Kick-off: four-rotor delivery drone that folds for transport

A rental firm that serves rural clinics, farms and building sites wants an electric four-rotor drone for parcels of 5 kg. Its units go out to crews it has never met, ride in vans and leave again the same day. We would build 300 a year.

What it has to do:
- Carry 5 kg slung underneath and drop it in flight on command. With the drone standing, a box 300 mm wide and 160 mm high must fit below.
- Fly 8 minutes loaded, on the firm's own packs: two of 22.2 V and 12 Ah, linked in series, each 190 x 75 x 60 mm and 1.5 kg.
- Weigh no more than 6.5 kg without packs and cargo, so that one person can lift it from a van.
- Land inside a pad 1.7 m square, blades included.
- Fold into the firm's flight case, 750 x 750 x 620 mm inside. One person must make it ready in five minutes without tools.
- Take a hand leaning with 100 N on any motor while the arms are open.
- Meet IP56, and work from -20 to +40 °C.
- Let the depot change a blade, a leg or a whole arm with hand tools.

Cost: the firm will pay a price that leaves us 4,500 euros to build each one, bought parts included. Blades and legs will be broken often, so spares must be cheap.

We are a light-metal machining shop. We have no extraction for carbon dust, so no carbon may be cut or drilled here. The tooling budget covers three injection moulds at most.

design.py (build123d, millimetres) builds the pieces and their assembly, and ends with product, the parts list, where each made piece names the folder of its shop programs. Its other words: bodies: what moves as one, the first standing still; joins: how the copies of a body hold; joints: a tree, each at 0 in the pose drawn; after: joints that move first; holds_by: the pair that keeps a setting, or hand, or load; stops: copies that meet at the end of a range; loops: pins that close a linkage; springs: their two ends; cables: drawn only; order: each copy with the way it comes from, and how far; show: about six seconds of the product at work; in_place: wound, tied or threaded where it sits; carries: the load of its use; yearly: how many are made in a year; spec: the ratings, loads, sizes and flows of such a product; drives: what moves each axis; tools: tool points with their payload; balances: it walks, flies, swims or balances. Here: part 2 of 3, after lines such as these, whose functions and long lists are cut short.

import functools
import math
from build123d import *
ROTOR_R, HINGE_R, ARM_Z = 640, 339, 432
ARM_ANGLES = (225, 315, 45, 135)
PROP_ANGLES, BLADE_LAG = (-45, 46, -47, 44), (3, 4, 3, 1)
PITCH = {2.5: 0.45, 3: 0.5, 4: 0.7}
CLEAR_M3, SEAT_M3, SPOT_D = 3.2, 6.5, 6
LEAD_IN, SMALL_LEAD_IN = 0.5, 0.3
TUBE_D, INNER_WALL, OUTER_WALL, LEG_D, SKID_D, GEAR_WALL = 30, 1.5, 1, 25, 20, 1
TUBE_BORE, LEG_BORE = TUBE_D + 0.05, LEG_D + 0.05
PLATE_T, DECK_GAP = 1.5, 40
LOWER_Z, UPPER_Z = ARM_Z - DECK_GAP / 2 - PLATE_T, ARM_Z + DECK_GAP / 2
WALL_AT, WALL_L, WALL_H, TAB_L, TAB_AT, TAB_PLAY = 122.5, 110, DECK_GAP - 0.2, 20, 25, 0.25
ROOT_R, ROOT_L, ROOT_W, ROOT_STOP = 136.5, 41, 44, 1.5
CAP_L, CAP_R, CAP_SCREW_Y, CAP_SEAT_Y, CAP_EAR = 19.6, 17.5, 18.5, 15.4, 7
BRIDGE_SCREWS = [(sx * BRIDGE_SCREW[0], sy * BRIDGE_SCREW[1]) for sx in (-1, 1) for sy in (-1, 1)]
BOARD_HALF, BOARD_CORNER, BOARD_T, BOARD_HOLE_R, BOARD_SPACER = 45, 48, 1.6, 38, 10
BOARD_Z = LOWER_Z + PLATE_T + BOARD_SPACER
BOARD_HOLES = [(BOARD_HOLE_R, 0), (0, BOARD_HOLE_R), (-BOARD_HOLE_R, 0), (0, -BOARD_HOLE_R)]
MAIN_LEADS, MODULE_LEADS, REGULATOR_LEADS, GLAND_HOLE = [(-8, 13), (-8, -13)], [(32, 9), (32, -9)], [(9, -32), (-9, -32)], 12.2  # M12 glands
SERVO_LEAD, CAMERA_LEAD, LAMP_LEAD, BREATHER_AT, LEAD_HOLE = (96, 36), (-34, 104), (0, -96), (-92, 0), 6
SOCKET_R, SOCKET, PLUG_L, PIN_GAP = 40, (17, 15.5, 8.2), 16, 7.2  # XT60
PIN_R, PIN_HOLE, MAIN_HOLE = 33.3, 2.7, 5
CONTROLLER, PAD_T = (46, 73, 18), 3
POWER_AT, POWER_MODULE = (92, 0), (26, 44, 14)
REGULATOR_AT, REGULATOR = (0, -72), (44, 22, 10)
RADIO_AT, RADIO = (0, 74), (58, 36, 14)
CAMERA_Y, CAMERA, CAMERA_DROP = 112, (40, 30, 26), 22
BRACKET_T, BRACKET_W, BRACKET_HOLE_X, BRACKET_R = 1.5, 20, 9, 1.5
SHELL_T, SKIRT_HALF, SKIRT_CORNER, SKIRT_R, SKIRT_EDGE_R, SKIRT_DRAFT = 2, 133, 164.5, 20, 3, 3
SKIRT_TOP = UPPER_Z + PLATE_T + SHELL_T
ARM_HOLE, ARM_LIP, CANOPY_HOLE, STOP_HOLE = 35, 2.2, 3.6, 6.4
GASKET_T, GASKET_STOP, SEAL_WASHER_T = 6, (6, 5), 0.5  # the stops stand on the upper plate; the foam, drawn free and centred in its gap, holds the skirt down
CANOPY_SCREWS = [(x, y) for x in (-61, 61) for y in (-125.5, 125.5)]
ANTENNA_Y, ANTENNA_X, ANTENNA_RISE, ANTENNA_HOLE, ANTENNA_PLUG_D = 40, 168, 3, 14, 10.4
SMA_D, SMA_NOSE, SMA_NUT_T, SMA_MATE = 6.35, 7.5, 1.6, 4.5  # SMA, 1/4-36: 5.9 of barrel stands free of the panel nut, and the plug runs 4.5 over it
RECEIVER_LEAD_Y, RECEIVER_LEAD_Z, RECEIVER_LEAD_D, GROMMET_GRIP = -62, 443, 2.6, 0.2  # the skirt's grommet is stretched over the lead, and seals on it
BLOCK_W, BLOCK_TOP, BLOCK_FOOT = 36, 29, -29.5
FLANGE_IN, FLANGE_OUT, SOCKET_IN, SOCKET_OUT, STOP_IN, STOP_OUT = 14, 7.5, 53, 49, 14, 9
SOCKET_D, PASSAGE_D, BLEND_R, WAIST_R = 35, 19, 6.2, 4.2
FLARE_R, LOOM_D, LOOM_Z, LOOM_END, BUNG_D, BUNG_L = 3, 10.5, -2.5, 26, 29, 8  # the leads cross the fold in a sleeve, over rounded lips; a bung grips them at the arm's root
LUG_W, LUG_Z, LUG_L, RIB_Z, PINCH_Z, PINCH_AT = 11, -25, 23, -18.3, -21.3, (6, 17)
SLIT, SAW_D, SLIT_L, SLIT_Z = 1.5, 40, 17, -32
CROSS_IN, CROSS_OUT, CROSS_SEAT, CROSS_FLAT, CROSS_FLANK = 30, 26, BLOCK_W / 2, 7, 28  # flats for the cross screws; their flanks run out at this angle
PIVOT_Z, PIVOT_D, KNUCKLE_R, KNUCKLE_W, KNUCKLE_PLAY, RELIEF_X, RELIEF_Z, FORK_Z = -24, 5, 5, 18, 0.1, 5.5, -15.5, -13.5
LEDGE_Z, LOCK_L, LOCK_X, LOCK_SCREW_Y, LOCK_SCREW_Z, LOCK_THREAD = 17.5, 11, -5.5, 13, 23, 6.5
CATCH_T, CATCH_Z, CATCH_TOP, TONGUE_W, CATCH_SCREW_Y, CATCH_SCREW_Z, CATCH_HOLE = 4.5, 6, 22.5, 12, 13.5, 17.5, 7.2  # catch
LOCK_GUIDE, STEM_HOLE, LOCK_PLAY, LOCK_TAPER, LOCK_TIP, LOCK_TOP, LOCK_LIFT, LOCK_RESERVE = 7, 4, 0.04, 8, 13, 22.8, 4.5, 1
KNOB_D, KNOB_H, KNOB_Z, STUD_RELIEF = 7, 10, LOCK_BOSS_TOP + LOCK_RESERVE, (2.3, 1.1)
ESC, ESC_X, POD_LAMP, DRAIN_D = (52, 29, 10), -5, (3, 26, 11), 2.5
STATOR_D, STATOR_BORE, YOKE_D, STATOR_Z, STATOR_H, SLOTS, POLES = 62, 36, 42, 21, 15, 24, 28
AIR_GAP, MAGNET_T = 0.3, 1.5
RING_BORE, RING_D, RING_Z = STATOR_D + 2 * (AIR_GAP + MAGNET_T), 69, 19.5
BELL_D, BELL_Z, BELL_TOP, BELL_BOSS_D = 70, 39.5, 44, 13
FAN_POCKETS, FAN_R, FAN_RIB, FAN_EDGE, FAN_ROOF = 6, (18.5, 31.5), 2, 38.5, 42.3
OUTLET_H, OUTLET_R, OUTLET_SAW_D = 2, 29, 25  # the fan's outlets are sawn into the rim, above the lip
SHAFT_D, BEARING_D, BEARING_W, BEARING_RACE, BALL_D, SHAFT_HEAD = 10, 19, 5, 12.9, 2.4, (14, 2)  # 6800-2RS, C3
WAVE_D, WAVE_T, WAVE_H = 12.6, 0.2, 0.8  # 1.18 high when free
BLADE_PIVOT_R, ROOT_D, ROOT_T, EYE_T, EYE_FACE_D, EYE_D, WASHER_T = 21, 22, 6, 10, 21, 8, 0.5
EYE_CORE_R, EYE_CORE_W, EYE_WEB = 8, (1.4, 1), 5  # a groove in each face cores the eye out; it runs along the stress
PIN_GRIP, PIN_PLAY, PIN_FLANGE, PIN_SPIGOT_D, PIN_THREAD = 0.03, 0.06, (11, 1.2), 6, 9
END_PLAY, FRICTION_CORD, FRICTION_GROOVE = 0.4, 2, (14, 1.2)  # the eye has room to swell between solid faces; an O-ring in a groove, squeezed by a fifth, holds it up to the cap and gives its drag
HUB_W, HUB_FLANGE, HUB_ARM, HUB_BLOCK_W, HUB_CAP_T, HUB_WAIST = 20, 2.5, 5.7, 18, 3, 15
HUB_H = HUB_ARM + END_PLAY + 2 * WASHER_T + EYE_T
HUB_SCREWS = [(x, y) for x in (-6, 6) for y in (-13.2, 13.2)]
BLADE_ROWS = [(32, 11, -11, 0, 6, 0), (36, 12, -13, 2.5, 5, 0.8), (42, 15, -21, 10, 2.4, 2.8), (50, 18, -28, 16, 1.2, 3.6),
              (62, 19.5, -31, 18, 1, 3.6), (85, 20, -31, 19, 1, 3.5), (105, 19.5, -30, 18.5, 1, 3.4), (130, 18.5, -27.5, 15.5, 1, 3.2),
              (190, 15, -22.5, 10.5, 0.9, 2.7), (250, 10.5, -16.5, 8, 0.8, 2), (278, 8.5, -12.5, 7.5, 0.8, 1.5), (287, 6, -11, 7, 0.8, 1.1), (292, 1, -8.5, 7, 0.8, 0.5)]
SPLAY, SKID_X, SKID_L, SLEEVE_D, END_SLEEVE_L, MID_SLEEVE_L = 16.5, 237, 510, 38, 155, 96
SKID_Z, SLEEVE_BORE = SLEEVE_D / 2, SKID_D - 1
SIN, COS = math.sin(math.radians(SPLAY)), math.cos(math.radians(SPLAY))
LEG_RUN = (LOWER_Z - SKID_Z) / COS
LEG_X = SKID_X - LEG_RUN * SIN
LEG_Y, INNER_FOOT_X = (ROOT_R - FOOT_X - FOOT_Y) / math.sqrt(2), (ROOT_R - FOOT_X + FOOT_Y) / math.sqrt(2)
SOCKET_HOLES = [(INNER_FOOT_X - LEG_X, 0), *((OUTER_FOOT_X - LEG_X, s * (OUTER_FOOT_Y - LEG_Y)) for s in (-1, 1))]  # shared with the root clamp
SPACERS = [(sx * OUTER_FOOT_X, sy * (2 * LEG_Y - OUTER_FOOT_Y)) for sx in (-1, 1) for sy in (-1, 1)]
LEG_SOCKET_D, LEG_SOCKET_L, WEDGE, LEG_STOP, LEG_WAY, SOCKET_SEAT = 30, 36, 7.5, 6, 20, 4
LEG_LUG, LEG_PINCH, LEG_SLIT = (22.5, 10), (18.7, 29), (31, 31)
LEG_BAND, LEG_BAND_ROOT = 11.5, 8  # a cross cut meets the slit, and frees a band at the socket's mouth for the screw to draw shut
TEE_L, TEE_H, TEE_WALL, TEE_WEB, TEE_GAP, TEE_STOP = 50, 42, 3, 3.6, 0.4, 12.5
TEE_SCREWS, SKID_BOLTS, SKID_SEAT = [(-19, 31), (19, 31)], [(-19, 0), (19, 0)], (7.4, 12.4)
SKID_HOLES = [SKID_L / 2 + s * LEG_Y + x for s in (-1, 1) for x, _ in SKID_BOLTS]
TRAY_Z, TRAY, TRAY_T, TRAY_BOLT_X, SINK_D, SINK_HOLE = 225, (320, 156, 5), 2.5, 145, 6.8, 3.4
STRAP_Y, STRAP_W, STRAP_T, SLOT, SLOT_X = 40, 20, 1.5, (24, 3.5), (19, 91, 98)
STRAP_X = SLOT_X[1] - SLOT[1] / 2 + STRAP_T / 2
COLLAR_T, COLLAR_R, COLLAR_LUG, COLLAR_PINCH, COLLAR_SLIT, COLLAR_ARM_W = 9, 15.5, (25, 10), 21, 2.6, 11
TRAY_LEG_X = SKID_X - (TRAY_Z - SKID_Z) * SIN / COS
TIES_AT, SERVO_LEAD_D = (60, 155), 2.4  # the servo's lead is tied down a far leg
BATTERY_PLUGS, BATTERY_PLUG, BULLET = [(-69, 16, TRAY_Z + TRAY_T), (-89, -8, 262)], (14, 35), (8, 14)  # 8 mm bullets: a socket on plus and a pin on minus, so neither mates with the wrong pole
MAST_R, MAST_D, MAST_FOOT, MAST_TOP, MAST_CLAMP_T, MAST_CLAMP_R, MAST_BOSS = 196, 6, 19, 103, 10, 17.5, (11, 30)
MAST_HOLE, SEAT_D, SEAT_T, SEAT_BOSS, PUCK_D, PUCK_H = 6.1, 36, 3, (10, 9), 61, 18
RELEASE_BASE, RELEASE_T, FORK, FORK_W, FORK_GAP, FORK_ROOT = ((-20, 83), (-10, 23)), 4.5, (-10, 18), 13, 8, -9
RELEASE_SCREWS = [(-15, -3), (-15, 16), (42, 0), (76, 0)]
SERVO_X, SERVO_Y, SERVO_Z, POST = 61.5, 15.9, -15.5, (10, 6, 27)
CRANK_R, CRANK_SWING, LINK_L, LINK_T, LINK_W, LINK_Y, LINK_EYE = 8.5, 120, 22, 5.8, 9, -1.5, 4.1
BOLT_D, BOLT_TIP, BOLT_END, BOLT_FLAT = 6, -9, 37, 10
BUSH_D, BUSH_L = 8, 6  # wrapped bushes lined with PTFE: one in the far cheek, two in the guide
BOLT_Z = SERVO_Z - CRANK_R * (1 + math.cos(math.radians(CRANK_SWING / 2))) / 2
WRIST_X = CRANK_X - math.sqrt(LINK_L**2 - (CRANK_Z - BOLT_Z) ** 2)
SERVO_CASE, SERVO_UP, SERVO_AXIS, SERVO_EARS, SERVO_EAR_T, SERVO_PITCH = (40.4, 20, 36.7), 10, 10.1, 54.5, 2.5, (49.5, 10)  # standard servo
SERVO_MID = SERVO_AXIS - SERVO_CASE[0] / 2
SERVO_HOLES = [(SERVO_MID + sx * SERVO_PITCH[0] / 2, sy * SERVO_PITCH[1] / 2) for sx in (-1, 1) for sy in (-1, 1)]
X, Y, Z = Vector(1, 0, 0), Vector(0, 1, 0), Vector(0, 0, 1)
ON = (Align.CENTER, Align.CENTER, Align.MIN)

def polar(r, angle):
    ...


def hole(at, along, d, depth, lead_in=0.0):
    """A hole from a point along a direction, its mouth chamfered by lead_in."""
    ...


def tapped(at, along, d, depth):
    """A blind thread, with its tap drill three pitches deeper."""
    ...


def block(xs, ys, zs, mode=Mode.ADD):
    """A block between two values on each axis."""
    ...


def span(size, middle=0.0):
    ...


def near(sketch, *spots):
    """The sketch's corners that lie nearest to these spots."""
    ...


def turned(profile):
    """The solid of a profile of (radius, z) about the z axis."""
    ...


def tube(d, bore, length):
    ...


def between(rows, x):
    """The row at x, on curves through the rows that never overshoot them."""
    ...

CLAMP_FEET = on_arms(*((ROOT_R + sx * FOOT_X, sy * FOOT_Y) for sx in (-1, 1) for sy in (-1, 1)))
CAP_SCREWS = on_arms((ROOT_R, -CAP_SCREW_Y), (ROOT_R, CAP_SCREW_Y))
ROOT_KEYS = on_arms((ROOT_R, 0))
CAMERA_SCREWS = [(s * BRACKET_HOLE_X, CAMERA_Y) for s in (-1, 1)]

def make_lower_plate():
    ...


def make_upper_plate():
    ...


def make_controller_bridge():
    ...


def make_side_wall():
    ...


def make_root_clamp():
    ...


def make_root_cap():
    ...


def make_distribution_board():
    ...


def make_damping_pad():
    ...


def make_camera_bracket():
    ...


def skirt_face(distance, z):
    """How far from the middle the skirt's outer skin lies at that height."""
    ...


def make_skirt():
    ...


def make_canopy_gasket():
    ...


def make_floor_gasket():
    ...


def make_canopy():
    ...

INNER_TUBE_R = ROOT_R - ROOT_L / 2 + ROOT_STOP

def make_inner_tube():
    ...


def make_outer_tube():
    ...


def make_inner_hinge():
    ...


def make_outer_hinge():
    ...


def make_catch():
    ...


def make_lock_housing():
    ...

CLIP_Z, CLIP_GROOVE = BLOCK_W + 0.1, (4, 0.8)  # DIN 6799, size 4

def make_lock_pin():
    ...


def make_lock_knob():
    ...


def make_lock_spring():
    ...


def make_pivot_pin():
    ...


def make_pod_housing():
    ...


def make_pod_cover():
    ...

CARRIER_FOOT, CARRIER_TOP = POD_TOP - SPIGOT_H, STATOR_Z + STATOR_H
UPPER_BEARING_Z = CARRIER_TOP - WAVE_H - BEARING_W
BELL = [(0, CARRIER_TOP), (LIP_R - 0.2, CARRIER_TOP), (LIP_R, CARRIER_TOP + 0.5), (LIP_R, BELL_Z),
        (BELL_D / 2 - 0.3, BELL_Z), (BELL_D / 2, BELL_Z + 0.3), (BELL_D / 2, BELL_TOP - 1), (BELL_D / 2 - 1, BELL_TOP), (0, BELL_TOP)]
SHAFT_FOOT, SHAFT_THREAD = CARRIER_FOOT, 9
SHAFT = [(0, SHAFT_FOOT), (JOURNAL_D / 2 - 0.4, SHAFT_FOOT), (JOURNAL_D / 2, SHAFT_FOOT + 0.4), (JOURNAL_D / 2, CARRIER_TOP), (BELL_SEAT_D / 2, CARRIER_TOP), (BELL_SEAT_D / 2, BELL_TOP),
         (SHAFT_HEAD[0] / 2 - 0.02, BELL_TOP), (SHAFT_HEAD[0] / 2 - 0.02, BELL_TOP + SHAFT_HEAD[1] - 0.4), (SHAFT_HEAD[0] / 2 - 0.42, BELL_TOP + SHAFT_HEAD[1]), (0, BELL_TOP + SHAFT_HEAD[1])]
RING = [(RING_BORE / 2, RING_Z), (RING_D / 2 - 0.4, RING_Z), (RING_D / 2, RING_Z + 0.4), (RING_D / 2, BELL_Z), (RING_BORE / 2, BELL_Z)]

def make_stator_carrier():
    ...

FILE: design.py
def make_bell_cap():
    with BuildPart() as cap:
        add(turned(BELL))
        with Locations((0, 0, CARRIER_TOP)):  # room for the coils' ends
            add(tube(2 * FAN_R[1], BELL_BOSS_D, FAN_EDGE - CARRIER_TOP), mode=Mode.SUBTRACT)
        with BuildSketch(Plane.XY.offset(FAN_ROOF)) as fan:  # the ribs between the pockets draw air over the coils
            Circle(FAN_R[1])
            Circle(FAN_R[0], mode=Mode.SUBTRACT)
            with PolarLocations(sum(FAN_R) / 2, FAN_POCKETS):
                Rectangle(FAN_R[1], FAN_RIB, mode=Mode.SUBTRACT)
            fillet(fan.vertices(), 4.2)
        extrude(amount=CARRIER_TOP - FAN_ROOF, mode=Mode.SUBTRACT)
        with BuildSketch(Plane.XY.offset(FAN_ROOF)):
            with PolarLocations(OUTLET_R + OUTLET_SAW_D / 2, FAN_POCKETS, start_angle=180 / FAN_POCKETS):
                Circle(OUTLET_SAW_D / 2)
        extrude(amount=-OUTLET_H, mode=Mode.SUBTRACT)
        hole((0, 0, BELL_TOP), -Z, SHAFT_D, BELL_TOP, LEAD_IN)
        for x, y in HUB_SCREWS:
            hole((x, y, BELL_TOP), -Z, 3, BELL_TOP)
    return cap.part


def make_flux_ring():
    return turned(RING)


def make_motor_shaft():
    with BuildPart() as shaft:
        add(turned(SHAFT))
        tapped((0, 0, SHAFT_FOOT), Z, 4, SHAFT_THREAD)
    return shaft.part


# ---- Propellers
def make_hub_base():
    stop = BLADE_PIVOT_R - ROOT_D / 2  # a folded blade lies against this face
    with BuildPart() as hub:
        with BuildSketch() as flange:
            SlotCenterToCenter(2 * BLADE_PIVOT_R, HUB_W)
            RectangleRounded(2 * stop, 2 * HUB_SCREWS[-1][1] + 9, 4)
            fillet(near(flange, *[(x, y) for x in span(2 * stop) for y in span(HUB_W)]), 3.2)
        extrude(amount=HUB_FLANGE)
        with BuildSketch():
            SlotCenterToCenter(2 * BLADE_PIVOT_R, HUB_W)
        extrude(amount=HUB_ARM)
        with BuildSketch():
            Rectangle(2 * stop, HUB_BLOCK_W)
            with Locations((-BLADE_PIVOT_R, 0), (BLADE_PIVOT_R, 0)):
                Circle(ROOT_D / 2 + 0.5, mode=Mode.SUBTRACT)
        extrude(amount=HUB_H)
        hole((0, 0, 0), Z, SHAFT_HEAD[0], HUB_H, SMALL_LEAD_IN)
        for x in span(2 * BLADE_PIVOT_R):
            hole((x, 0, 0), Z, *PIN_FLANGE)
            hole((x, 0, PIN_FLANGE[1]), Z, EYE_D, HUB_ARM, SMALL_LEAD_IN)
            hole((x, 0, HUB_ARM), -Z, *FRICTION_GROOVE)
        for x, y in HUB_SCREWS:
            hole((x, y, 0), Z, CLEAR_M3, HUB_FLANGE)
    return hub.part


def make_hub_cap():
    with BuildPart() as cap:
        with BuildSketch() as plan:
            Rectangle(2 * BLADE_PIVOT_R, HUB_WAIST)
            with Locations((-BLADE_PIVOT_R, 0), (BLADE_PIVOT_R, 0)):
                Circle(HUB_W / 2)
            fillet(near(plan, *[(x, y) for x in span(2 * BLADE_PIVOT_R - 13) for y in span(HUB_WAIST)]), 8)
            Circle(3.5, mode=Mode.SUBTRACT)
            with Locations((-BLADE_PIVOT_R, 0), (BLADE_PIVOT_R, 0)):
                Circle(PIN_SPIGOT_D / 2, mode=Mode.SUBTRACT)
        extrude(amount=HUB_CAP_T)
    return cap.part


PIN_TOP, PIN_SEAT_TOP = HUB_H + HUB_CAP_T - 0.2, HUB_ARM - FRICTION_GROOVE[1]
PIN_HEAD_R, PIN_SEAT_R, PIN_SHANK_R, PIN_SPIGOT_R = PIN_FLANGE[0] / 2 - 0.2, (EYE_D + PIN_GRIP) / 2, (EYE_D - PIN_PLAY) / 2, PIN_SPIGOT_D / 2 - 0.01
BLADE_PIN = [(0, 0.1), (PIN_HEAD_R, 0.1), (PIN_HEAD_R, PIN_FLANGE[1]), (PIN_SEAT_R, PIN_FLANGE[1]), (PIN_SEAT_R, PIN_SEAT_TOP), (PIN_SHANK_R, PIN_SEAT_TOP + 0.3), (PIN_SHANK_R, HUB_H - 0.3),
             (PIN_SHANK_R - 0.3, HUB_H), (PIN_SPIGOT_R, HUB_H), (PIN_SPIGOT_R, PIN_TOP - 0.3), (PIN_SPIGOT_R - 0.3, PIN_TOP), (0, PIN_TOP)]


def make_blade_pin():
    """Pressed into the hub base from below; the cap fits its spigot and is bolted down on its shoulder."""
    with BuildPart() as pin:
        add(turned(BLADE_PIN))
        tapped((0, 0, PIN_TOP), -Z, 4, PIN_THREAD)
    return pin.part


def blade_stations():
    """Rows along the blade, close together at the root and the tip."""
    root, tip = BLADE_ROWS[0][0], BLADE_ROWS[-1][0]
    return [between(BLADE_ROWS, root + (tip - root) * (0.25 * k / 36 + 0.75 * (1 - math.cos(math.pi * k / 36)) / 2)) for k in range(37)]


def blade_section(r, lead, trail, angle, land, thick):
    """An aerofoil with a flat land at both edges, thickest a third behind the leading edge."""
    shares = [(1 - math.cos(math.pi * k / 10)) / 2 for k in range(11)]
    swell = lambda u: 2.45 * u**0.6 * (1 - u) if 0 < u < 1 else 0
    at = lambda u, over: Vector(r - BLADE_PIVOT_R, (y := lead + (trail - lead) * u), y * math.tan(math.radians(angle)) + over)
    back, face = [at(u, land / 2 + 0.85 * thick * swell(u)) for u in shares], [at(u, -land / 2 - 0.15 * thick * swell(u)) for u in shares[::-1]]
    return Wire([Edge.make_spline(back, parameters=shares), Edge.make_line(back[-1], face[0]), Edge.make_spline(face, parameters=shares), Edge.make_line(face[-1], back[0])])


@functools.cache
def make_blade_ccw():
    with BuildPart() as blade:
        with BuildSketch():
            Circle(ROOT_D / 2)
            Rectangle(BLADE_ROWS[0][0] - BLADE_PIVOT_R, ROOT_D, align=(Align.MIN, Align.CENTER))
        extrude(amount=ROOT_T / 2, both=True)
        for s in (-1, 1):  # the eye's bosses
            add(Solid.make_cone(EYE_FACE_D / 2 + 0.3, EYE_FACE_D / 2, (EYE_T - ROOT_T) / 2, Plane((0, 0, s * ROOT_T / 2), z_dir=s * Z)))
        with BuildSketch(Plane.XZ):
            for s in (-1, 1):
                mouth, floor = (span(w, EYE_CORE_R) for w in EYE_CORE_W)
                Polygon(*[*((r, s * EYE_WEB / 2) for r in floor), *((r, s * EYE_T / 2) for r in mouth[::-1])][::s], align=None)
        revolve(axis=Axis.Z, mode=Mode.SUBTRACT)
        Hole(EYE_D / 2)
        add(Solid.make_loft([blade_section(*row) for row in blade_stations()]))
    return blade.part


def make_blade_cw():
    with BuildPart() as blade:
        add(make_blade_ccw())
        mirror(about=Plane.XZ, mode=Mode.REPLACE)
    return blade.part


# ---- Landing gear and tray
LEG_AXIS = Plane((0, 0, 0), x_dir=(COS, 0, SIN), z_dir=(-SIN, 0, COS))  # z runs up a leg that splays toward +x
LEG_L = LEG_RUN - LEG_STOP - TEE_STOP


def leg_point(across, down, y=0.0):
    return LEG_AXIS.from_local_coords((across, y, -down))


def make_leg_socket():
    with BuildPart() as socket:
        with BuildSketch(LEG_AXIS.offset(-WEDGE)):  # the flange, a wedge between the plate and a floor square to the leg
            Circle(LEG_SOCKET_D / 2 + 0.5)
            for (x, y), r in zip(SOCKET_HOLES, (7.5, 6.5, 6.5)):
                ear = (x * COS - 1.5, y)
                add(SlotCenterPoint((ear[0] / 2, ear[1] / 2), ear, 2 * r, mode=Mode.PRIVATE))
            fillet([v for v in vertices() if abs(math.hypot(v.X, v.Y) - LEG_SOCKET_D / 2 - 0.5) < 0.01 and abs(v.Y) > 1], BLEND_R)
        extrude(amount=3 * WEDGE)
        split(bisect_by=Plane.XY, keep=Keep.BOTTOM)
        with BuildSketch(LEG_AXIS.offset(-WEDGE)) as collar:
            Circle(LEG_SOCKET_D / 2)
            Rectangle(*LEG_LUG, align=(Align.MAX, Align.CENTER))
            fillet(near(collar, *[(-LEG_SOCKET_D / 2, y) for y in span(LEG_LUG[1])]), BLEND_R)
        extrude(amount=WEDGE - LEG_SOCKET_L)
        hole(leg_point(0, LEG_SOCKET_L), LEG_AXIS.z_dir, LEG_BORE, LEG_SOCKET_L - LEG_STOP, LEAD_IN)
        hole(leg_point(0, LEG_SOCKET_L), LEG_AXIS.z_dir, LEG_WAY, 2 * LEG_SOCKET_L)
        with BuildSketch(Plane(leg_point(-LEG_SLIT[0], LEG_SOCKET_L), x_dir=LEG_AXIS.z_dir, z_dir=Y)):
            SlotCenterToCenter(2 * (LEG_SOCKET_L - LEG_SLIT[1]), SAW_D)
        extrude(amount=SLIT / 2, both=True, mode=Mode.SUBTRACT)
        with BuildSketch(LEG_AXIS.offset(LEG_BAND - LEG_SOCKET_L)):  # the cross cut above the band
            with Locations((-LEG_BAND_ROOT, 0)):
                Rectangle(LEG_LUG[0], LEG_SOCKET_D, align=(Align.MAX, Align.CENTER))
        extrude(amount=SLIT, mode=Mode.SUBTRACT)
        pinch = leg_point(-LEG_PINCH[0], LEG_PINCH[1])
        hole(pinch + Y * LEG_LUG[1] / 2, Y, SPOT_D, LEG_SOCKET_D)
        hole(pinch, Y, CLEAR_M3, LEG_SOCKET_D)
        hole(pinch, -Y, 3, LEG_SOCKET_D)
        for x, y in SOCKET_HOLES:
            hole((x, y, 0), -Z, CLEAR_M3, 20)
            hole((x, y, -SOCKET_SEAT), -Z, SPOT_D, 20)
    return socket.part


def make_leg():
    return tube(LEG_D, LEG_D - 2 * GEAR_WALL, LEG_L)


def make_skid():
    with BuildPart() as skid:
        add(tube(SKID_D, SKID_D - 2 * GEAR_WALL, SKID_L))
        for z in SKID_HOLES:
            hole((SKID_D, 0, z), -X, CLEAR_M3, 2 * SKID_D)
    return skid.part


def make_end_sleeve():
    return tube(SLEEVE_D, SLEEVE_BORE, END_SLEEVE_L)


def make_middle_sleeve():
    return tube(SLEEVE_D, SLEEVE_BORE, MID_SLEEVE_L)


def tee_cores():
    """The hollows of a tee: the skid along x, the leg along y down to its stop."""
    with BuildPart() as cores:
        Cylinder(SKID_D / 2, 2 * TEE_L, rotation=(0, 90, 0))
        with BuildSketch():
            Polygon((0, 0), (SKID_D / 2 - 1, 0), (SKID_D / 2 - 1, TEE_STOP - 0.2), (LEG_D / 2, TEE_STOP), (LEG_D / 2, 2 * TEE_H), (0, 2 * TEE_H), align=None)
        revolve(axis=Axis.Y)
    return cores.part


def make_tee_half():
    skid_r, leg_r = SKID_D / 2 + TEE_WALL, LEG_D / 2 + TEE_WALL
    with BuildPart() as tee:
        with BuildSketch():
            Polygon((-TEE_L / 2, 0), (TEE_L / 2, 0), (TEE_L / 2 - 0.4, skid_r), (0.4 - TEE_L / 2, skid_r), align=None)
        revolve(axis=Axis.X)
        with BuildSketch():
            Polygon((0, 0), (skid_r - 1, 0), (leg_r, TEE_STOP - 1), (leg_r, TEE_H - 0.5), (0, TEE_H), align=None)
        revolve(axis=Axis.Y)
        with BuildSketch(Plane.XY.offset(TEE_GAP)):
            with Locations((0, TEE_H / 2)):
                RectangleRounded(TEE_L, TEE_H - 1.4, 4)
        extrude(amount=TEE_WEB, taper=1.5)
        add(tee_cores(), mode=Mode.SUBTRACT)
        split(bisect_by=Plane.XY.offset(TEE_GAP))
        with Locations(*TEE_SCREWS, *SKID_BOLTS):
            Hole(CLEAR_M3 / 2)
        for x, y in SKID_BOLTS:
            hole((x, y, SKID_SEAT[1]), Z, SKID_SEAT[0], TEE_WALL)
    return tee.part


COLLAR_REACH = TRAY_LEG_X - TRAY_BOLT_X
COLLAR_SHIFT = COLLAR_T * SIN / COS


def make_tray_collar():
    with BuildPart() as collar:
        with BuildSketch() as plan:
            with Locations((COLLAR_SHIFT / 2, 0)):
                SlotCenterToCenter(COLLAR_SHIFT, 2 * COLLAR_R)
            Rectangle(*COLLAR_LUG, align=(Align.MIN, Align.CENTER))
            SlotCenterPoint((-COLLAR_REACH / 2, 0), (-COLLAR_REACH, 0), COLLAR_ARM_W)
            fillet(near(plan, *[(-COLLAR_R, y) for y in span(COLLAR_ARM_W)]), 6)
            fillet(near(plan, *[(COLLAR_R + COLLAR_SHIFT, y) for y in span(COLLAR_LUG[1])]), 3.2)
        extrude(amount=-COLLAR_T)
        hole(leg_point(0, -10), -LEG_AXIS.z_dir, LEG_BORE, 30)
        block((0, COLLAR_LUG[0]), span(COLLAR_SLIT), (-COLLAR_T, 0), Mode.SUBTRACT)
        pinch = Vector(COLLAR_PINCH, 0, -COLLAR_T / 2)
        hole(pinch + Y * COLLAR_LUG[1] / 2, Y, SPOT_D, COLLAR_R)
        hole(pinch, Y, CLEAR_M3, COLLAR_R)
        hole(pinch, -Y, 3, COLLAR_R)
        hole((-COLLAR_REACH, 0, 0), -Z, CLEAR_M3, COLLAR_T)
    return collar.part


TRAY_BOLTS = [(sx * TRAY_BOLT_X, sy * LEG_Y) for sx in (-1, 1) for sy in (-1, 1)]


def make_tray():
    with BuildPart() as tray:
        with BuildSketch():
            RectangleRounded(*TRAY)
            with Locations(*[(s * x, y) for x in SLOT_X for s in (-1, 1) for y in span(2 * STRAP_Y)]):
                SlotOverall(*SLOT, rotation=90, mode=Mode.SUBTRACT)
            with Locations(*TRAY_BOLTS):
                Circle(CLEAR_M3 / 2, mode=Mode.SUBTRACT)
        extrude(amount=TRAY_T)
        for x, y in RELEASE_SCREWS:  # countersunk, so that no head chafes a pack
            hole((x, y, TRAY_T), -Z, SINK_HOLE, TRAY_T, (SINK_D - SINK_HOLE) / 2)
    return tray.part


def strap(over, under, tail):
    """A slack loop through the tray's slots, with its buckle and the end that folds back over it. Round a 190 x 75 x 60 pack, through the outer slots, the loop is 515 long."""
    with BuildPart() as loop:
        with BuildSketch(Plane.XZ):
            for inset, mode in ((-STRAP_T / 2, Mode.ADD), (STRAP_T / 2, Mode.SUBTRACT)):
                x = STRAP_X - inset
                with BuildLine():
                    Spline((-x, TRAY_T), *[(u, z - inset) for u, z in over], (x, TRAY_T), tangents=((0, 1), (0, -1)), tangent_scalars=(0.5, 0.5))
                    Line((x, TRAY_T), (x, 0))
                    if under:
                        Spline((x, 0), *[(u, z + inset) for u, z in under], (-x, 0), tangents=((0, -1), (0, 1)), tangent_scalars=(0.5, 0.5))
                    else:
                        Polyline((x, 0), (x, -STRAP_T), (-x, -STRAP_T), (-x, 0)) if inset < 0 else Line((x, 0), (-x, 0))
                    Line((-x, 0), (-x, TRAY_T))
                make_face(mode=mode)
            with BuildLine():
                Spline(*[(u, z + STRAP_T / 2) for u, z in tail])
                Spline(*[(u, z - STRAP_T / 2) for u, z in tail])
                for u, z in (tail[0], tail[-1]):
                    Line((u, z - STRAP_T / 2), (u, z + STRAP_T / 2))
            make_face()
        extrude(amount=STRAP_W / 2, both=True)
        with Locations(Location((over[0][0], 0, over[0][1]), (0, -25, 0))):
            Box(14, STRAP_W + 6, 5)
    return loop.part


def make_tail_strap():
    return strap([(-78, 13), (-45, 20), (0, 19), (45, 21), (76, 12)], [(70, -13), (20, -25), (-15, -28), (-65, -15)], [(-76, 14.5), (-47, 22.5), (0, 21.5), (45, 23.5), (76, 16.5), (97, 8), (116, 4.5)])


def make_nose_strap():
    return strap([(-78, 11), (-50, 9), (-20, 19), (20, 28), (55, 25), (80, 15)], None, [(-74, 11), (-55, 24), (-30, 32), (5, 33), (52, 28.5), (82, 17.5), (94, 6), (108, 4)])


# ---- Satellite receiver
def make_mast_clamp():
    with BuildPart() as clamp:
        with BuildSketch(Plane.YZ) as face:
            Circle(MAST_CLAMP_R)
            Rectangle(*MAST_BOSS, align=(Align.CENTER, Align.MIN))
            Rectangle(LUG_W, -LUG_Z, align=(Align.CENTER, Align.MAX))
            fillet(near(face, *[(y, z) for y in span(LUG_W) for z in span(2 * MAST_CLAMP_R)]), 3.2)
        extrude(amount=MAST_CLAMP_T / 2, both=True)
        hole((MAST_CLAMP_T / 2, 0, 0), -X, TUBE_BORE, MAST_CLAMP_T, LEAD_IN)
        block(span(MAST_CLAMP_T), span(COLLAR_SLIT), (LUG_Z, 0), Mode.SUBTRACT)
        hole((0, 0, MAST_BOSS[1]), -Z, MAST_HOLE, MAST_BOSS[1] - MAST_FOOT)
        hole((0, LUG_W / 2, PINCH_Z), Y, SPOT_D, LUG_W)
        hole((0, 0, PINCH_Z), Y, CLEAR_M3, LUG_W)
        hole((0, 0, PINCH_Z), -Y, 3, LUG_W)
    return clamp.part


def make_mast():
    with BuildPart() as mast:
        Cylinder(MAST_D / 2, MAST_TOP - MAST_FOOT, align=ON)
    return mast.part


SEAT = [(0, -SEAT_BOSS[1]), (SEAT_BOSS[0] / 2 - 0.5, -SEAT_BOSS[1]), (SEAT_BOSS[0] / 2, 0.5 - SEAT_BOSS[1]), (SEAT_BOSS[0] / 2, 0), (SEAT_D / 2 - 1.5, 0), (SEAT_D / 2, 1.5), (SEAT_D / 2, SEAT_T), (0, SEAT_T)]


def make_receiver_seat():
    with BuildPart() as seat:
        add(turned(SEAT))
        hole((0, 0, 0), -Z, MAST_HOLE, SEAT_BOSS[1])
    return seat.part


# ---- Cargo release
POST_X = [SERVO_X + SERVO_MID + s * (SERVO_CASE[0] + 0.6 + POST[0]) / 2 for s in (-1, 1)]
FORK_FOOT = BOLT_Z - 7


def make_release_frame():
    (x0, x1), (y0, y1) = RELEASE_BASE
    with BuildPart() as frame:
        with BuildSketch():
            with Locations(((x0 + x1) / 2, (y0 + y1) / 2)):
                RectangleRounded(x1 - x0, y1 - y0, 2)
        extrude(amount=-RELEASE_T)
        block(FORK, span(FORK_W), (FORK_FOOT, 0))
        block(span(FORK_GAP), span(FORK_W), (FORK_FOOT, FORK_ROOT), Mode.SUBTRACT)  # the cargo's sling hangs in here
        hole((FORK[0], 0, BOLT_Z), X, BUSH_D, FORK[1] - FORK[0], SMALL_LEAD_IN)
        for x in POST_X:
            block(span(POST[0], x), (SERVO_Y, SERVO_Y + POST[1]), (-POST[2], 0))
        for x, z in SERVO_HOLES:
            hole((SERVO_X + x, SERVO_Y, SERVO_Z + z), Y, 4, POST[1])
        for x, y in RELEASE_SCREWS:
            hole((x, y, 0), -Z, 3, RELEASE_T)
    return frame.part


BOLT_R = BOLT_D / 2 - 0.02
BOLT = [(0, BOLT_TIP), (BOLT_R - 0.8, BOLT_TIP), (BOLT_R, BOLT_TIP + 0.8), (BOLT_R, BOLT_END), (0, BOLT_END)]


def make_release_pin():
    with BuildPart() as pin:
        add(turned(BOLT))
        block(span(BOLT_D), (-BOLT_D, LINK_Y), (BOLT_END - BOLT_FLAT, BOLT_END), Mode.SUBTRACT)
        hole((0, LINK_Y, WRIST_X), Y, 3, BOLT_D)
    return pin.part


def make_release_link():
    with BuildPart() as link:
        with BuildSketch():
            SlotCenterPoint((LINK_L / 2, 0), (LINK_L, 0), LINK_W)
            with Locations((0, 0), (LINK_L, 0)):
                Circle(LINK_EYE / 2, mode=Mode.SUBTRACT)
        extrude(amount=LINK_T)
    return link.part


# ---- Bought parts
def screw(d, length, button=False):
    """ISO 4762 cap screw, or ISO 7380 button head."""
    head, high, key = {(3, False): (5.5, 3, 2.5), (3, True): (5.7, 1.65, 2), (4, True): (7.6, 2.2, 2.5)}[d, button]
    tip = 0.7 * PITCH[d]
    with BuildPart() as piece:
        with BuildSketch(Plane.XZ):
            with BuildLine():
                Polyline((0.4 * head, high) if not button else (0.22 * head, high), (0, high), (0, -length), (d / 2 - tip, -length), (d / 2, tip - length), (d / 2, 0), (head / 2, 0), (head / 2, (0.15 if button else 0.9) * high))
                if button:
                    RadiusArc((head / 2, 0.15 * high), (0.22 * head, high), -0.6 * head)
                else:
                    Line((head / 2, 0.9 * high), (0.4 * head, high))
            make_face()
        revolve(axis=Axis.Z)
        with BuildSketch(Plane.XY.offset(high)):
            RegularPolygon(key / 2, 6, major_radius=False)
        extrude(amount=-0.55 * high, mode=Mode.SUBTRACT)
    return piece.part


def make_sunk_screw():
    """ISO 10642 M3 x 8."""
    with BuildPart() as piece:
        add(turned([(0, -8), (1.2, -8), (1.5, -7.7), (1.5, -1.86), (3.36, 0), (0, 0)]))
        with BuildSketch():
            RegularPolygon(1, 6, major_radius=False)
        extrude(amount=-1.1, mode=Mode.SUBTRACT)
    return piece.part


def hexagon(flats, high, bore):
    with BuildPart() as piece:
        with BuildSketch():
            RegularPolygon(flats / 2, 6, major_radius=False)
            Circle(bore / 2, mode=Mode.SUBTRACT)
        extrude(amount=high)
    return piece.part


def make_lock_nut():
    with BuildPart() as nut:
        add(hexagon(5.5, 2.4, 3))
        add(turned([(1.5, 2.4), (2.6, 2.4), (2.6, 3.5), (2.2, 4), (1.5, 4)]))
    return nut.part


def make_pivot_clip():
    with BuildPart() as clip:
        add(tube(9, CLIP_GROOVE[0], 0.7))
        block((0, 9), span(3.4), (0, 0.7), Mode.SUBTRACT)
    return clip.part


def make_shoulder_screw():
    with BuildPart() as piece:
        add(turned([(0, -7), (1.2, -7), (1.5, -6.7), (1.5, -1.5), (1.1, -1.5), (1.1, 0), (2, 0), (2, 6), (3.5, 6), (3.5, 8.7), (3.2, 9), (0, 9)]))
        with BuildSketch(Plane.XY.offset(9)):
            RegularPolygon(1, 6, major_radius=False)
        extrude(amount=-1.5, mode=Mode.SUBTRACT)
    return piece.part


def grommet(panel_hole, bore, flange_d, lip, panel=SHELL_T):
    """The panel lies under z = 0."""
    with BuildPart() as ring:
        for z in (0, -panel - lip):
            with Locations((0, 0, z)):
                Cylinder(flange_d / 2, lip, align=ON)
        fillet(ring.edges().group_by(Axis.Z)[0] + ring.edges().group_by(Axis.Z)[-1], 0.8 * lip)
        with Locations((0, 0, -panel)):
            Cylinder(panel_hole / 2, panel, align=ON)
        Hole(bore / 2)
    return ring.part


ARM_WIRES = [(4.2, 4.6, -3), (4.2, -4.6, -3), (2.4, 0, 3)]  # plus, minus and throttle: diameter, and place in the tube


def make_lead_bung():
    """It lies along x. The slits through which the leads go in are shut, and not drawn."""
    with BuildPart() as bung:
        with BuildSketch(Plane.YZ):
            Circle(BUNG_D / 2)
            for d, y, z in ARM_WIRES:
                with Locations((y, z)):
                    Circle(d / 2, mode=Mode.SUBTRACT)
        extrude(amount=BUNG_L)
        chamfer(bung.faces().sort_by(Axis.X)[-1].outer_wire().edges(), 1.5)
    return bung.part


def make_wave_washer():
    wave = (WAVE_H - WAVE_T) / 2
    rims = [Edge.make_spline([(*polar(d / 2, a), wave + wave * math.cos(math.radians(3 * a))) for a in range(0, 360, 10)], periodic=True) for d in (SHAFT_D, WAVE_D)]
    with BuildPart() as washer:
        extrude(Face.make_surface_from_curves(*rims), amount=WAVE_T, dir=Z)
    return washer.part


def bearing_ring(inner):
    """Balls, cage and seals are drawn as part of the outer ring; the balls run in the inner ring's race."""
    with BuildPart() as ring:
        add(tube(BEARING_RACE, SHAFT_D, BEARING_W) if inner else tube(BEARING_D, BEARING_RACE + 0.1, BEARING_W))
        with Locations((0, 0, BEARING_W / 2)):
            Torus((SHAFT_D + BEARING_D) / 4, BALL_D / 2 + 0.01 * inner, mode=Mode.SUBTRACT if inner else Mode.ADD)
    return ring.part


def make_release_bush():
    return turned([(BOLT_D / 2 + 0.2, 0), (BUSH_D / 2 - 0.2, 0), (BUSH_D / 2, 0.6), (BUSH_D / 2, BUSH_L - 0.6), (BUSH_D / 2 - 0.2, BUSH_L), (BOLT_D / 2 + 0.2, BUSH_L), (BOLT_D / 2, BUSH_L - 0.2), (BOLT_D / 2, 0.2)])


def make_friction_ring():
    with BuildPart() as ring:
        Torus((EYE_D + FRICTION_CORD) / 2, FRICTION_CORD / 2)
    return ring.part


def make_cable_gland():
    """M12 x 1.5; the thread points to -z."""
    with BuildPart() as gland:
        add(turned([(3.5, -8), (6, -8), (6, 5.5), (8.4, 5.5), (8.4, 16), (7.9, 18), (6, 22), (3.5, 22)]))
        add(hexagon(15, 3.5, 7))
    return gland.part


def make_cable_tie():
    """Round a leg and the lead that lies on its -y side."""
    with BuildPart() as tie:
        with BuildSketch():
            for grow, mode in ((1, Mode.ADD), (0, Mode.SUBTRACT)):
                r = LEG_D / 2 + grow
                Circle(r, mode=mode)
                Polygon(polar(r, -125), *((x, -r - SERVO_LEAD_D) for x in span(SERVO_LEAD_D + grow)), polar(r, -55), align=None, mode=mode)
        extrude(amount=1.25, both=True)
        block(span(5), (LEG_D / 2 + 0.5, LEG_D / 2 + 3.6), span(4.7))
    return tie.part


def case(size, r=3.0):
    """A cased unit that stands on z = 0."""
    with BuildPart() as unit:
        with BuildSketch():
            RectangleRounded(size[0], size[1], r)
        extrude(amount=size[2])
        chamfer(unit.edges().group_by(Axis.Z)[-1], r / 3)
    return unit.part


def make_flight_controller():
    with BuildPart() as unit:
        add(case(CONTROLLER, 4))
        for x in span(CONTROLLER[0]):  # rows of keyed sockets
            for y in (-24, -12, 0, 12, 24):
                block(span(2, x), span(9, y), (6, 12), Mode.SUBTRACT)
    return unit.part


def make_speed_controller():
    with BuildPart() as unit:
        add(case(ESC, 3))
        for y in span(18):  # the two bus capacitors, in the potting
            with Locations((12, y, ESC[2] - 2)):
                Cylinder(4, 20, rotation=(0, 90, 0))
    return unit.part

def make_pod_socket():
    with BuildPart() as socket:
        Box(*SOCKET, align=ON)
        block((0, SOCKET[0] / 2), span(SOCKET[1] - 2), (1, SOCKET[2] - 1), Mode.SUBTRACT)
        with Locations(*[(PIN_R - SOCKET_R, y, -BOARD_T - 1) for y in span(PIN_GAP)]):
            Cylinder(PIN_HOLE / 2 - 0.1, BOARD_T + 1, align=ON)
    return socket.part


def make_pod_plug():
    with BuildPart() as plug:
        block((0, SOCKET[0] / 2), span(SOCKET[1] - 1.96), (0.98, SOCKET[2] - 0.98))  # tight in its socket
        block((SOCKET[0] / 2, SOCKET[0] / 2 + PLUG_L), span(SOCKET[1]), (0.1, SOCKET[2]))
    return plug.part


def make_battery_socket():
    """Its nose enters the shroud of the packs' plus pin."""
    (d, length), (bullet, depth) = BATTERY_PLUG, BULLET
    return turned([(0, depth), (bullet / 2, depth), (bullet / 2, 0), (d / 2 - 1.5, 0), (d / 2 - 1.5, depth), (d / 2, depth), (d / 2, length - 9), (4.2, length), (0, length)])


def make_battery_plug():
    """Its pin stands back in a shroud, which takes the nose of the packs' minus socket."""
    (d, length), (bullet, depth) = BATTERY_PLUG, BULLET
    return turned([(0, 1), (bullet / 2 - 1, 1), (bullet / 2, 2), (bullet / 2, depth), (d / 2 - 1.4, depth), (d / 2 - 1.4, 0), (d / 2, 0), (d / 2, length - 9), (4.2, length), (0, length)])


def make_camera():
    with BuildPart() as camera:
        Box(*CAMERA)
        fillet(camera.edges().filter_by(Axis.Y), 3)
        for x, d, out in ((0, 16, 9), (-14, 8, 2), (14, 8, 2)):  # lens and two lamps
            add(Solid.make_cylinder(d / 2, out, Plane((x, CAMERA[1] / 2, 0), z_dir=Y)))
        for s in (-1, 1):
            hole((s * CAMERA[0] / 2, 0, 0), -s * X, 3, 6)
    return camera.part


def make_receiver():
    r = PUCK_D / 2
    with BuildPart() as puck:
        with BuildSketch(Plane.XZ) as section:
            with BuildLine():
                Polyline((0, PUCK_H), (0, 0), (r - 8, 0), (r - 6, 2), (r - 6, 7), (r - 1.5, 10), (r, 12), (r, 14.5), (r - 1.5, 16.5), (r - 3.5, 16.5), (r - 4, 16))
                TangentArc((0, PUCK_H), (r - 4, 16), tangent=(1, 0))
            make_face()
        revolve(axis=Axis.Z)
    return puck.part


ANTENNA_REACH = ANTENNA_X - WALL_AT - PLATE_T - SMA_NOSE + SMA_MATE


def make_antenna_socket():
    with BuildPart() as socket:
        with Locations((0, 0, -PLATE_T - 2)):
            add(hexagon(8, 2, 1))
        with Locations((0, 0, -PLATE_T - 8)):
            Cylinder(2, 8, align=ON)
        with Locations((0, 0, -PLATE_T)):
            Cylinder(SMA_D / 2, PLATE_T + SMA_NOSE, align=ON)
    return socket.part


def make_antenna():
    """The rod hangs along -z from its elbow; the plug points to -x."""
    with BuildPart() as antenna:
        add(turned([(0, 9), (4.5, 9), (6.5, 7), (6.5, -26), (4.3, -32), (3.5, -94), (2.5, -96), (0, -96)]))
        add(Solid.make_cylinder(ANTENNA_PLUG_D / 2, ANTENNA_REACH, Plane((0, 0, 0), z_dir=-X)))
        hole((-ANTENNA_REACH, 0, 0), X, SMA_D, SMA_MATE)
    return antenna.part


def make_stator_core():
    with BuildPart() as core:
        with BuildSketch(Plane.XY.offset(STATOR_Z)):
            Circle(YOKE_D / 2)
            with PolarLocations(STATOR_D / 2 - 0.6, SLOTS):
                Rectangle(1.2, 6.2)
            with PolarLocations((YOKE_D + STATOR_D) / 4 - 0.5, SLOTS):
                Rectangle((STATOR_D - YOKE_D) / 2, 2.6)
            Circle(STATOR_D / 2, mode=Mode.INTERSECT)
            Circle(STATOR_BORE / 2, mode=Mode.SUBTRACT)
        extrude(amount=STATOR_H)
    return core.part


COIL_END = 1.9


def make_winding():
    """A coil round each tooth, joined by the ring of their links."""
    inner, outer = YOKE_D / 2 + 0.6, STATOR_D / 2 - 1.5
    with BuildPart() as coil:
        with BuildSketch(Plane.YZ.offset(inner)):
            with Locations((0, STATOR_Z + STATOR_H / 2)):
                RectangleRounded(5.4, STATOR_H + 2 * COIL_END, 2.2)
                Rectangle(2.7, STATOR_H + 0.1, mode=Mode.SUBTRACT)
        extrude(amount=outer - inner)
    with BuildPart() as winding:
        with PolarLocations(0, SLOTS):
            add(coil.part)
        with Locations((0, 0, STATOR_Z - 1.5)):
            add(tube(2 * outer - 4, 2 * outer - 8, 1))
    return winding.part


def make_magnet_ring():
    with BuildPart() as ring:
        with Locations((0, 0, STATOR_Z)):
            add(tube(RING_BORE - 0.04, STATOR_D + 2 * AIR_GAP, STATOR_H))
        with BuildSketch(Plane.XY.offset(STATOR_Z + 1)):  # the gaps between the magnets, over their retaining ring
            with PolarLocations(RING_BORE / 2 - 1, POLES):
                Rectangle(2 * MAGNET_T, 1.2)
        extrude(amount=STATOR_H, mode=Mode.SUBTRACT)
    return ring.part


SPLINE_D, SPLINE_FOOT, SPLINE_TOP, HORN_TOP = 5.9, SERVO_UP + 1.6, SERVO_UP + 5.4, SERVO_Y - LINK_Y


def make_servo_case():
    with BuildPart() as servo:
        with Locations((SERVO_MID, 0, SERVO_UP - SERVO_CASE[2])):
            Box(*SERVO_CASE, align=ON)
        fillet(servo.edges().filter_by(Axis.Z), 1)
        with BuildSketch():
            with Locations((SERVO_MID, 0)):
                RectangleRounded(SERVO_EARS, SERVO_CASE[1], 1.6)
            with Locations(*SERVO_HOLES):
                Circle(2.2, mode=Mode.SUBTRACT)
        extrude(amount=SERVO_EAR_T)
        Cylinder(6.5, SPLINE_FOOT, align=ON)
        hole((0, 0, SPLINE_FOOT), -Z, SPLINE_D + 0.2, 2)
    return servo.part


def make_servo_output():
    with BuildPart() as output:
        with Locations((0, 0, SPLINE_FOOT - 2)):
            Cylinder(SPLINE_D / 2, SPLINE_TOP - SPLINE_FOOT + 2, align=ON)
    return output.part


def make_servo_arm():
    with BuildPart() as arm:
        with BuildSketch(Plane.XY.offset(HORN_TOP)):
            Circle(5)
            SlotCenterPoint((CRANK_R / 2, 0), (CRANK_R, 0), 7)
        extrude(amount=-5)
        hole((0, 0, SPLINE_TOP), -Z, SPLINE_D, 5)
        hole((CRANK_R, 0, HORN_TOP), -Z, 3, 5)
    return arm.part


# ---- Where the copies stand
def facing(at, way, x_way=None):
    """A place whose z points that way: a screw's head, a tube's length."""
    return Plane(at, x_dir=x_way, z_dir=way).location


def each(frames, *spots):
    return [frame * spot for frame in frames for spot in spots]


def upright(spots, z, way=Z):
    return [facing((x, y, z), way) for x, y in spots]


ARMS = [Location((0, 0, ARM_Z), (0, 0, a)) for a in ARM_ANGLES]
ROOTS, HINGES, PODS = (each(ARMS, Pos(r, 0, 0)) for r in (ROOT_R, HINGE_R, ROTOR_R))
ROTORS = [pod * Rot(0, 0, turn - a) for pod, turn, a in zip(PODS, PROP_ANGLES, ARM_ANGLES)]
HUBS = each(ROTORS, Pos(0, 0, BELL_TOP))
BLADE_POSE = [s * lag for lag in BLADE_LAG for s in (-1, 1)]
BLADES = [at * Rot(0, 0, lag) for at, lag in zip(each(HUBS, *(Rot(0, 0, a) * Pos(BLADE_PIVOT_R, 0, HUB_H - WASHER_T - EYE_T / 2) for a in (0, 180))), BLADE_POSE)]
SIDES = [Rot(0, 0, 0), Rot(0, 0, 180)]
LEGS = each(SIDES, *(Pos(LEG_X, y, LOWER_Z) for y in span(2 * LEG_Y)))
COLLARS = each(SIDES, *(Pos(TRAY_LEG_X, y, TRAY_Z) for y in span(2 * LEG_Y)))
SKIDS = each(SIDES, Pos(SKID_X, 0, SKID_Z))
TEES = each(SKIDS, *(facing((0, y, 0), LEG_AXIS.x_dir, Y) for y in span(2 * LEG_Y)))
WALLS = [facing((WALL_AT, 0, ARM_Z), X, Y), facing((-WALL_AT - PLATE_T, 0, ARM_Z), X, Y), facing((0, -WALL_AT, ARM_Z), -Y, X), facing((0, WALL_AT, ARM_Z), Y, -X)]
AERIALS = [facing((s * (WALL_AT + PLATE_T), ANTENNA_Y, ARM_Z + ANTENNA_RISE), s * X) for s in (1, -1)]
PLUGS = [Location((0, 0, BOARD_Z + BOARD_T), (0, 0, a)) * Pos(SOCKET_R, 0, 0) for a in ARM_ANGLES]
MAST = ARMS[0] * Pos(MAST_R, 0, 0)
RELEASE = Pos(0, 0, TRAY_Z)
SERVO = RELEASE * facing((SERVO_X, SERVO_Y, SERVO_Z), -Y, X)
DECK_Z, CANOPY_Z, CAMERA_Z = UPPER_Z + PLATE_T, UPPER_Z + PLATE_T + GASKET_STOP[1], LOWER_Z - CAMERA_DROP
PAD_Z = DECK_Z + PLATE_T
SOCKET_Z = PAD_Z + PAD_T + 9  # of the flight controller
SKIRT_LEAN = polar(1, SKIRT_DRAFT)
SHARED_FEET = [(sx * (LEG_X + x), sy * (LEG_Y + y)) for sx in (-1, 1) for sy in (-1, 1) for x, y in SOCKET_HOLES]
FREE_FEET = [spot for spot in CLAMP_FEET if abs(spot[1]) > abs(spot[0])]
HINGE_SOCKETS = ((-1, SOCKET_IN, CROSS_IN), (1, SOCKET_OUT, CROSS_OUT))

if __name__ == "__main__":
    root_clamp, root_cap, side_wall, inner_tube, outer_tube = make_root_clamp(), make_root_cap(), make_side_wall(), make_inner_tube(), make_outer_tube()
    inner_hinge, outer_hinge, catch, lock_housing = make_inner_hinge(), make_outer_hinge(), make_catch(), make_lock_housing()
    lock_pin, lock_knob, lock_spring, pivot_pin, pivot_clip = make_lock_pin(), make_lock_knob(), make_lock_spring(), make_pivot_pin(), make_pivot_clip()
    pod_housing, pod_cover, speed_controller, pod_lamp = make_pod_housing(), make_pod_cover(), make_speed_controller(), case(POD_LAMP[::-1], 3)
    stator_carrier, stator_core, winding = make_stator_carrier(), make_stator_core(), make_winding()
    bell_cap, flux_ring, magnet_ring, motor_shaft = make_bell_cap(), make_flux_ring(), make_magnet_ring(), make_motor_shaft()
    inner_ring, outer_ring = bearing_ring(True), bearing_ring(False)
    hub_base, hub_cap, blade_pin, blade_ccw, blade_cw = make_hub_base(), make_hub_cap(), make_blade_pin(), make_blade_ccw(), make_blade_cw()
    leg_socket, leg, skid, tee_half, tray_collar = make_leg_socket(), make_leg(), make_skid(), make_tee_half(), make_tray_collar()
    end_sleeve, middle_sleeve = make_end_sleeve(), make_middle_sleeve()
    pod_socket, pod_plug, lead_bung, wave_washer, release_bush = make_pod_socket(), make_pod_plug(), make_lead_bung(), make_wave_washer(), make_release_bush()
    antenna, antenna_socket, antenna_nut, antenna_grommet = make_antenna(), make_antenna_socket(), hexagon(8, SMA_NUT_T, SMA_D), grommet(ANTENNA_HOLE, 10, 17, 1.5)
    arm_grommet, lead_grommet, cable_gland, cable_tie = grommet(ARM_HOLE, 28, 42, ARM_LIP), grommet(LEAD_HOLE, SERVO_LEAD_D, 9, 1.5, PLATE_T), make_cable_gland(), make_cable_tie()
    gland_nut, gasket_stop, seal_washer, sunk_screw = hexagon(18, 6, 12), tube(GASKET_STOP[0], CLEAR_M3, GASKET_STOP[1]), tube(7, CLEAR_M3, SEAL_WASHER_T), make_sunk_screw()
    spacer, board_spacer, lock_nut, shoulder_screw = hexagon(5.5, DECK_GAP, 3), tube(6, 3, BOARD_SPACER), make_lock_nut(), make_shoulder_screw()
    blade_washer, friction_ring, shaft_washer = tube(20, 8.2, WASHER_T), make_friction_ring(), tube(12, 4.3, 1)
    cap3 = {n: screw(3, n) for n in (10, 12, 14, 18, 30)}
    button3 = {n: screw(3, n, True) for n in (5, 6, 8, 10)}
    button4 = screw(4, 8, True)
    bearing_places = each(PODS, Pos(0, 0, CARRIER_FOOT), Pos(0, 0, UPPER_BEARING_Z))
    assembly = Compound(children=[
        Pos(0, 0, LOWER_Z) * make_lower_plate(),  # Lower plate-1
        Pos(0, 0, UPPER_Z) * make_upper_plate(),  # Upper plate-1
        *[at * side_wall for at in WALLS],  # Side wall
        *[at * spacer for at in upright(SPACERS + CANOPY_SCREWS + BRIDGE_SCREWS, LOWER_Z + PLATE_T)],  # Spacer
        *[at * root_clamp for at in ROOTS],  # Root clamp
        *[at * root_cap for at in ROOTS],  # Root cap
        *[at * cap3[14] for at in upright(CAP_SCREWS, ARM_Z + CAP_EAR)],  # Root cap screw
        *[at * button3[8] for at in upright(ROOT_KEYS, LOWER_Z, -Z)],  # Root key screw
        *[at * button3[8] for at in upright(FREE_FEET + CANOPY_SCREWS + BRIDGE_SCREWS, LOWER_Z, -Z)],  # Lower plate screw
        *[at * button3[8] for at in upright(CLAMP_FEET + SPACERS, DECK_Z)],  # Upper plate screw
        Pos(0, 0, SKIRT_TOP) * make_skirt(),  # Skirt-1
        *[at * arm_grommet for at in each(ARMS, facing((skirt_face(SKIRT_CORNER, ARM_Z), 0, 0), (SKIRT_LEAN[0], 0, SKIRT_LEAN[1])))],  # Arm grommet
        facing((-skirt_face(SKIRT_HALF, RECEIVER_LEAD_Z), RECEIVER_LEAD_Y, RECEIVER_LEAD_Z), (-SKIRT_LEAN[0], 0, SKIRT_LEAN[1])) * grommet(LEAD_HOLE, RECEIVER_LEAD_D - GROMMET_GRIP, 9, 1.5),  # Skirt grommet-1
        Pos(0, 0, (SKIRT_TOP + CANOPY_Z - GASKET_T) / 2) * make_canopy_gasket(),  # Canopy gasket-1
        Pos(0, 0, LOWER_Z + PLATE_T) * make_floor_gasket(),  # Floor gasket-1
        Pos(*BREATHER_AT, LOWER_Z + PLATE_T) * turned([(0, 0), (LEAD_HOLE, 0), (LEAD_HOLE, 0.4), (0, 0.4)]),  # Breather-1
        *[at * gasket_stop for at in upright(CANOPY_SCREWS, DECK_Z)],  # Gasket stop
        Pos(0, 0, CANOPY_Z) * make_canopy(),  # Canopy-1
        *[at * seal_washer for at in upright(CANOPY_SCREWS, CANOPY_Z + SHELL_T)],  # Canopy washer
        *[at * cap3[14] for at in upright(CANOPY_SCREWS, CANOPY_Z + SHELL_T + SEAL_WASHER_T)],  # Canopy screw
        *[at * board_spacer for at in upright(BOARD_HOLES, LOWER_Z + PLATE_T)],  # Board spacer
        Pos(0, 0, BOARD_Z) * make_distribution_board(),  # Distribution board-1
        *[at * button3[6] for at in upright(BOARD_HOLES, LOWER_Z, -Z) + upright(BOARD_HOLES, BOARD_Z + BOARD_T)],  # Board screw
        *[at * pod_socket for at in PLUGS],  # Pod socket
        *[at * pod_plug for at in PLUGS],  # Pod plug
        *[at * cable_gland for at in upright(MAIN_LEADS, LOWER_Z, -Z)],  # Cable gland
        *[at * gland_nut for at in upright(MAIN_LEADS, LOWER_Z + PLATE_T)],  # Gland nut
        *[at * lead_grommet for at in upright((SERVO_LEAD, CAMERA_LEAD), LOWER_Z + PLATE_T)],  # Lead grommet
        *[LEGS[1] * LEG_AXIS.offset(-down).location * cable_tie for down in TIES_AT],  # Cable tie
        Pos(*BATTERY_PLUGS[0]) * make_battery_socket(),  # Battery socket-1
        Pos(*BATTERY_PLUGS[1]) * make_battery_plug(),  # Battery plug-1
        Pos(0, 0, DECK_Z) * make_controller_bridge(),  # Controller bridge-1
        *[at * button3[8] for at in upright(BRIDGE_SCREWS, PAD_Z)],  # Bridge screw
        Pos(0, 0, PAD_Z) * make_damping_pad(),  # Damping pad-1
        Pos(0, 0, PAD_Z + PAD_T) * make_flight_controller(),  # Flight controller-1
        Pos(*POWER_AT, LOWER_Z + PLATE_T) * case(POWER_MODULE),  # Power module-1
        Pos(*REGULATOR_AT, LOWER_Z + PLATE_T) * case(REGULATOR),  # Servo regulator-1
        Pos(*RADIO_AT, LOWER_Z + PLATE_T) * case(RADIO),  # Radio-1
        facing((*LAMP_LEAD, LOWER_Z), -Z, X) * case((26, 26, 8)),  # Status lamp-1
        Pos(0, CAMERA_Y, LOWER_Z) * make_camera_bracket(),  # Camera bracket-1
        Pos(0, CAMERA_Y, CAMERA_Z) * make_camera(),  # Camera-1
        *[at * button3[10] for at in upright(CAMERA_SCREWS, LOWER_Z - BRACKET_T, -Z)],  # Bracket screw
        *[at * lock_nut for at in upright(CAMERA_SCREWS, LOWER_Z + PLATE_T)],  # Bracket nut
        *[facing((s * (CAMERA[0] / 2 + BRACKET_T), CAMERA_Y, CAMERA_Z), s * X) * button3[6] for s in (1, -1)],  # Camera screw
        *[at * antenna_socket for at in AERIALS],  # Antenna socket
        *[at * antenna_nut for at in AERIALS],  # Antenna nut
        *[facing((s * skirt_face(SKIRT_HALF, ARM_Z + ANTENNA_RISE), ANTENNA_Y, ARM_Z + ANTENNA_RISE), (s * SKIRT_LEAN[0], 0, SKIRT_LEAN[1])) * antenna_grommet for s in (1, -1)],  # Antenna grommet
        *[Location((s * ANTENNA_X, ANTENNA_Y, ARM_Z + ANTENNA_RISE), (0, 0, a)) * antenna for s, a in ((1, 0), (-1, 180))],  # Antenna
        MAST * make_mast_clamp(),  # Mast clamp-1
        MAST * facing((0, LUG_W / 2, PINCH_Z), Y) * cap3[10],  # Mast screw-1
        MAST * Pos(0, 0, MAST_FOOT) * make_mast(),  # Mast-1
        MAST * Pos(0, 0, MAST_TOP) * make_receiver_seat(),  # Receiver seat-1
        MAST * Pos(0, 0, MAST_TOP + SEAT_T) * make_receiver(),  # Satellite receiver-1
        *[at * inner_tube for at in each(ARMS, facing((INNER_TUBE_R, 0, 0), X, -Z))],  # Inner tube
        *[at * lead_bung for at in each(ARMS, Pos(INNER_TUBE_R, 0, 0))],  # Lead bung
        *[at * inner_hinge for at in HINGES],  # Inner hinge
        *[at * outer_hinge for at in HINGES],  # Outer hinge
        *[at * outer_tube for at in each(HINGES, facing((STOP_OUT, 0, 0), X, -Z))],  # Outer tube
        *[at * cap3[10] for at in each(HINGES, *(facing((s * (length - back), LUG_W / 2, PINCH_Z), Y) for s, length, _ in HINGE_SOCKETS for back in PINCH_AT))],  # Pinch screw
        *[at * button3[5] for at in each(HINGES, *(facing((s * x, side * CROSS_SEAT, 0), side * Y) for s, _, x in HINGE_SOCKETS for side in (1, -1)))],  # Cross screw
        *[at * pivot_pin for at in each(HINGES, facing((0, -BLOCK_W / 2, PIVOT_Z), Y))],  # Pivot pin
        *[at * pivot_clip for at in each(HINGES, facing((0, CLIP_Z - BLOCK_W / 2 + 0.05, PIVOT_Z), Y, Z))],  # Pivot clip
        *[at * catch for at in HINGES],  # Catch
        *[at * button3[6] for at in each(HINGES, *(facing((FLANGE_OUT, y, CATCH_SCREW_Z), X) for y in span(2 * CATCH_SCREW_Y)))],  # Catch screw
        *[at * lock_housing for at in HINGES],  # Lock housing
        *[at * button3[8] for at in each(HINGES, *(facing((-FLANGE_IN, y, LOCK_SCREW_Z), -X) for y in span(2 * LOCK_SCREW_Y)))],  # Lock screw
        *[at * lock_pin for at in each(HINGES, Pos(LOCK_X, 0, 0))],  # Lock pin
        *[at * lock_spring for at in each(HINGES, Pos(LOCK_X, 0, LOCK_TOP))],  # Lock spring
        *[at * lock_knob for at in each(HINGES, Pos(LOCK_X, 0, KNOB_Z))],  # Lock knob
        *[at * pod_housing for at in PODS],  # Pod housing
        *[at * pod_cover for at in PODS],  # Pod cover
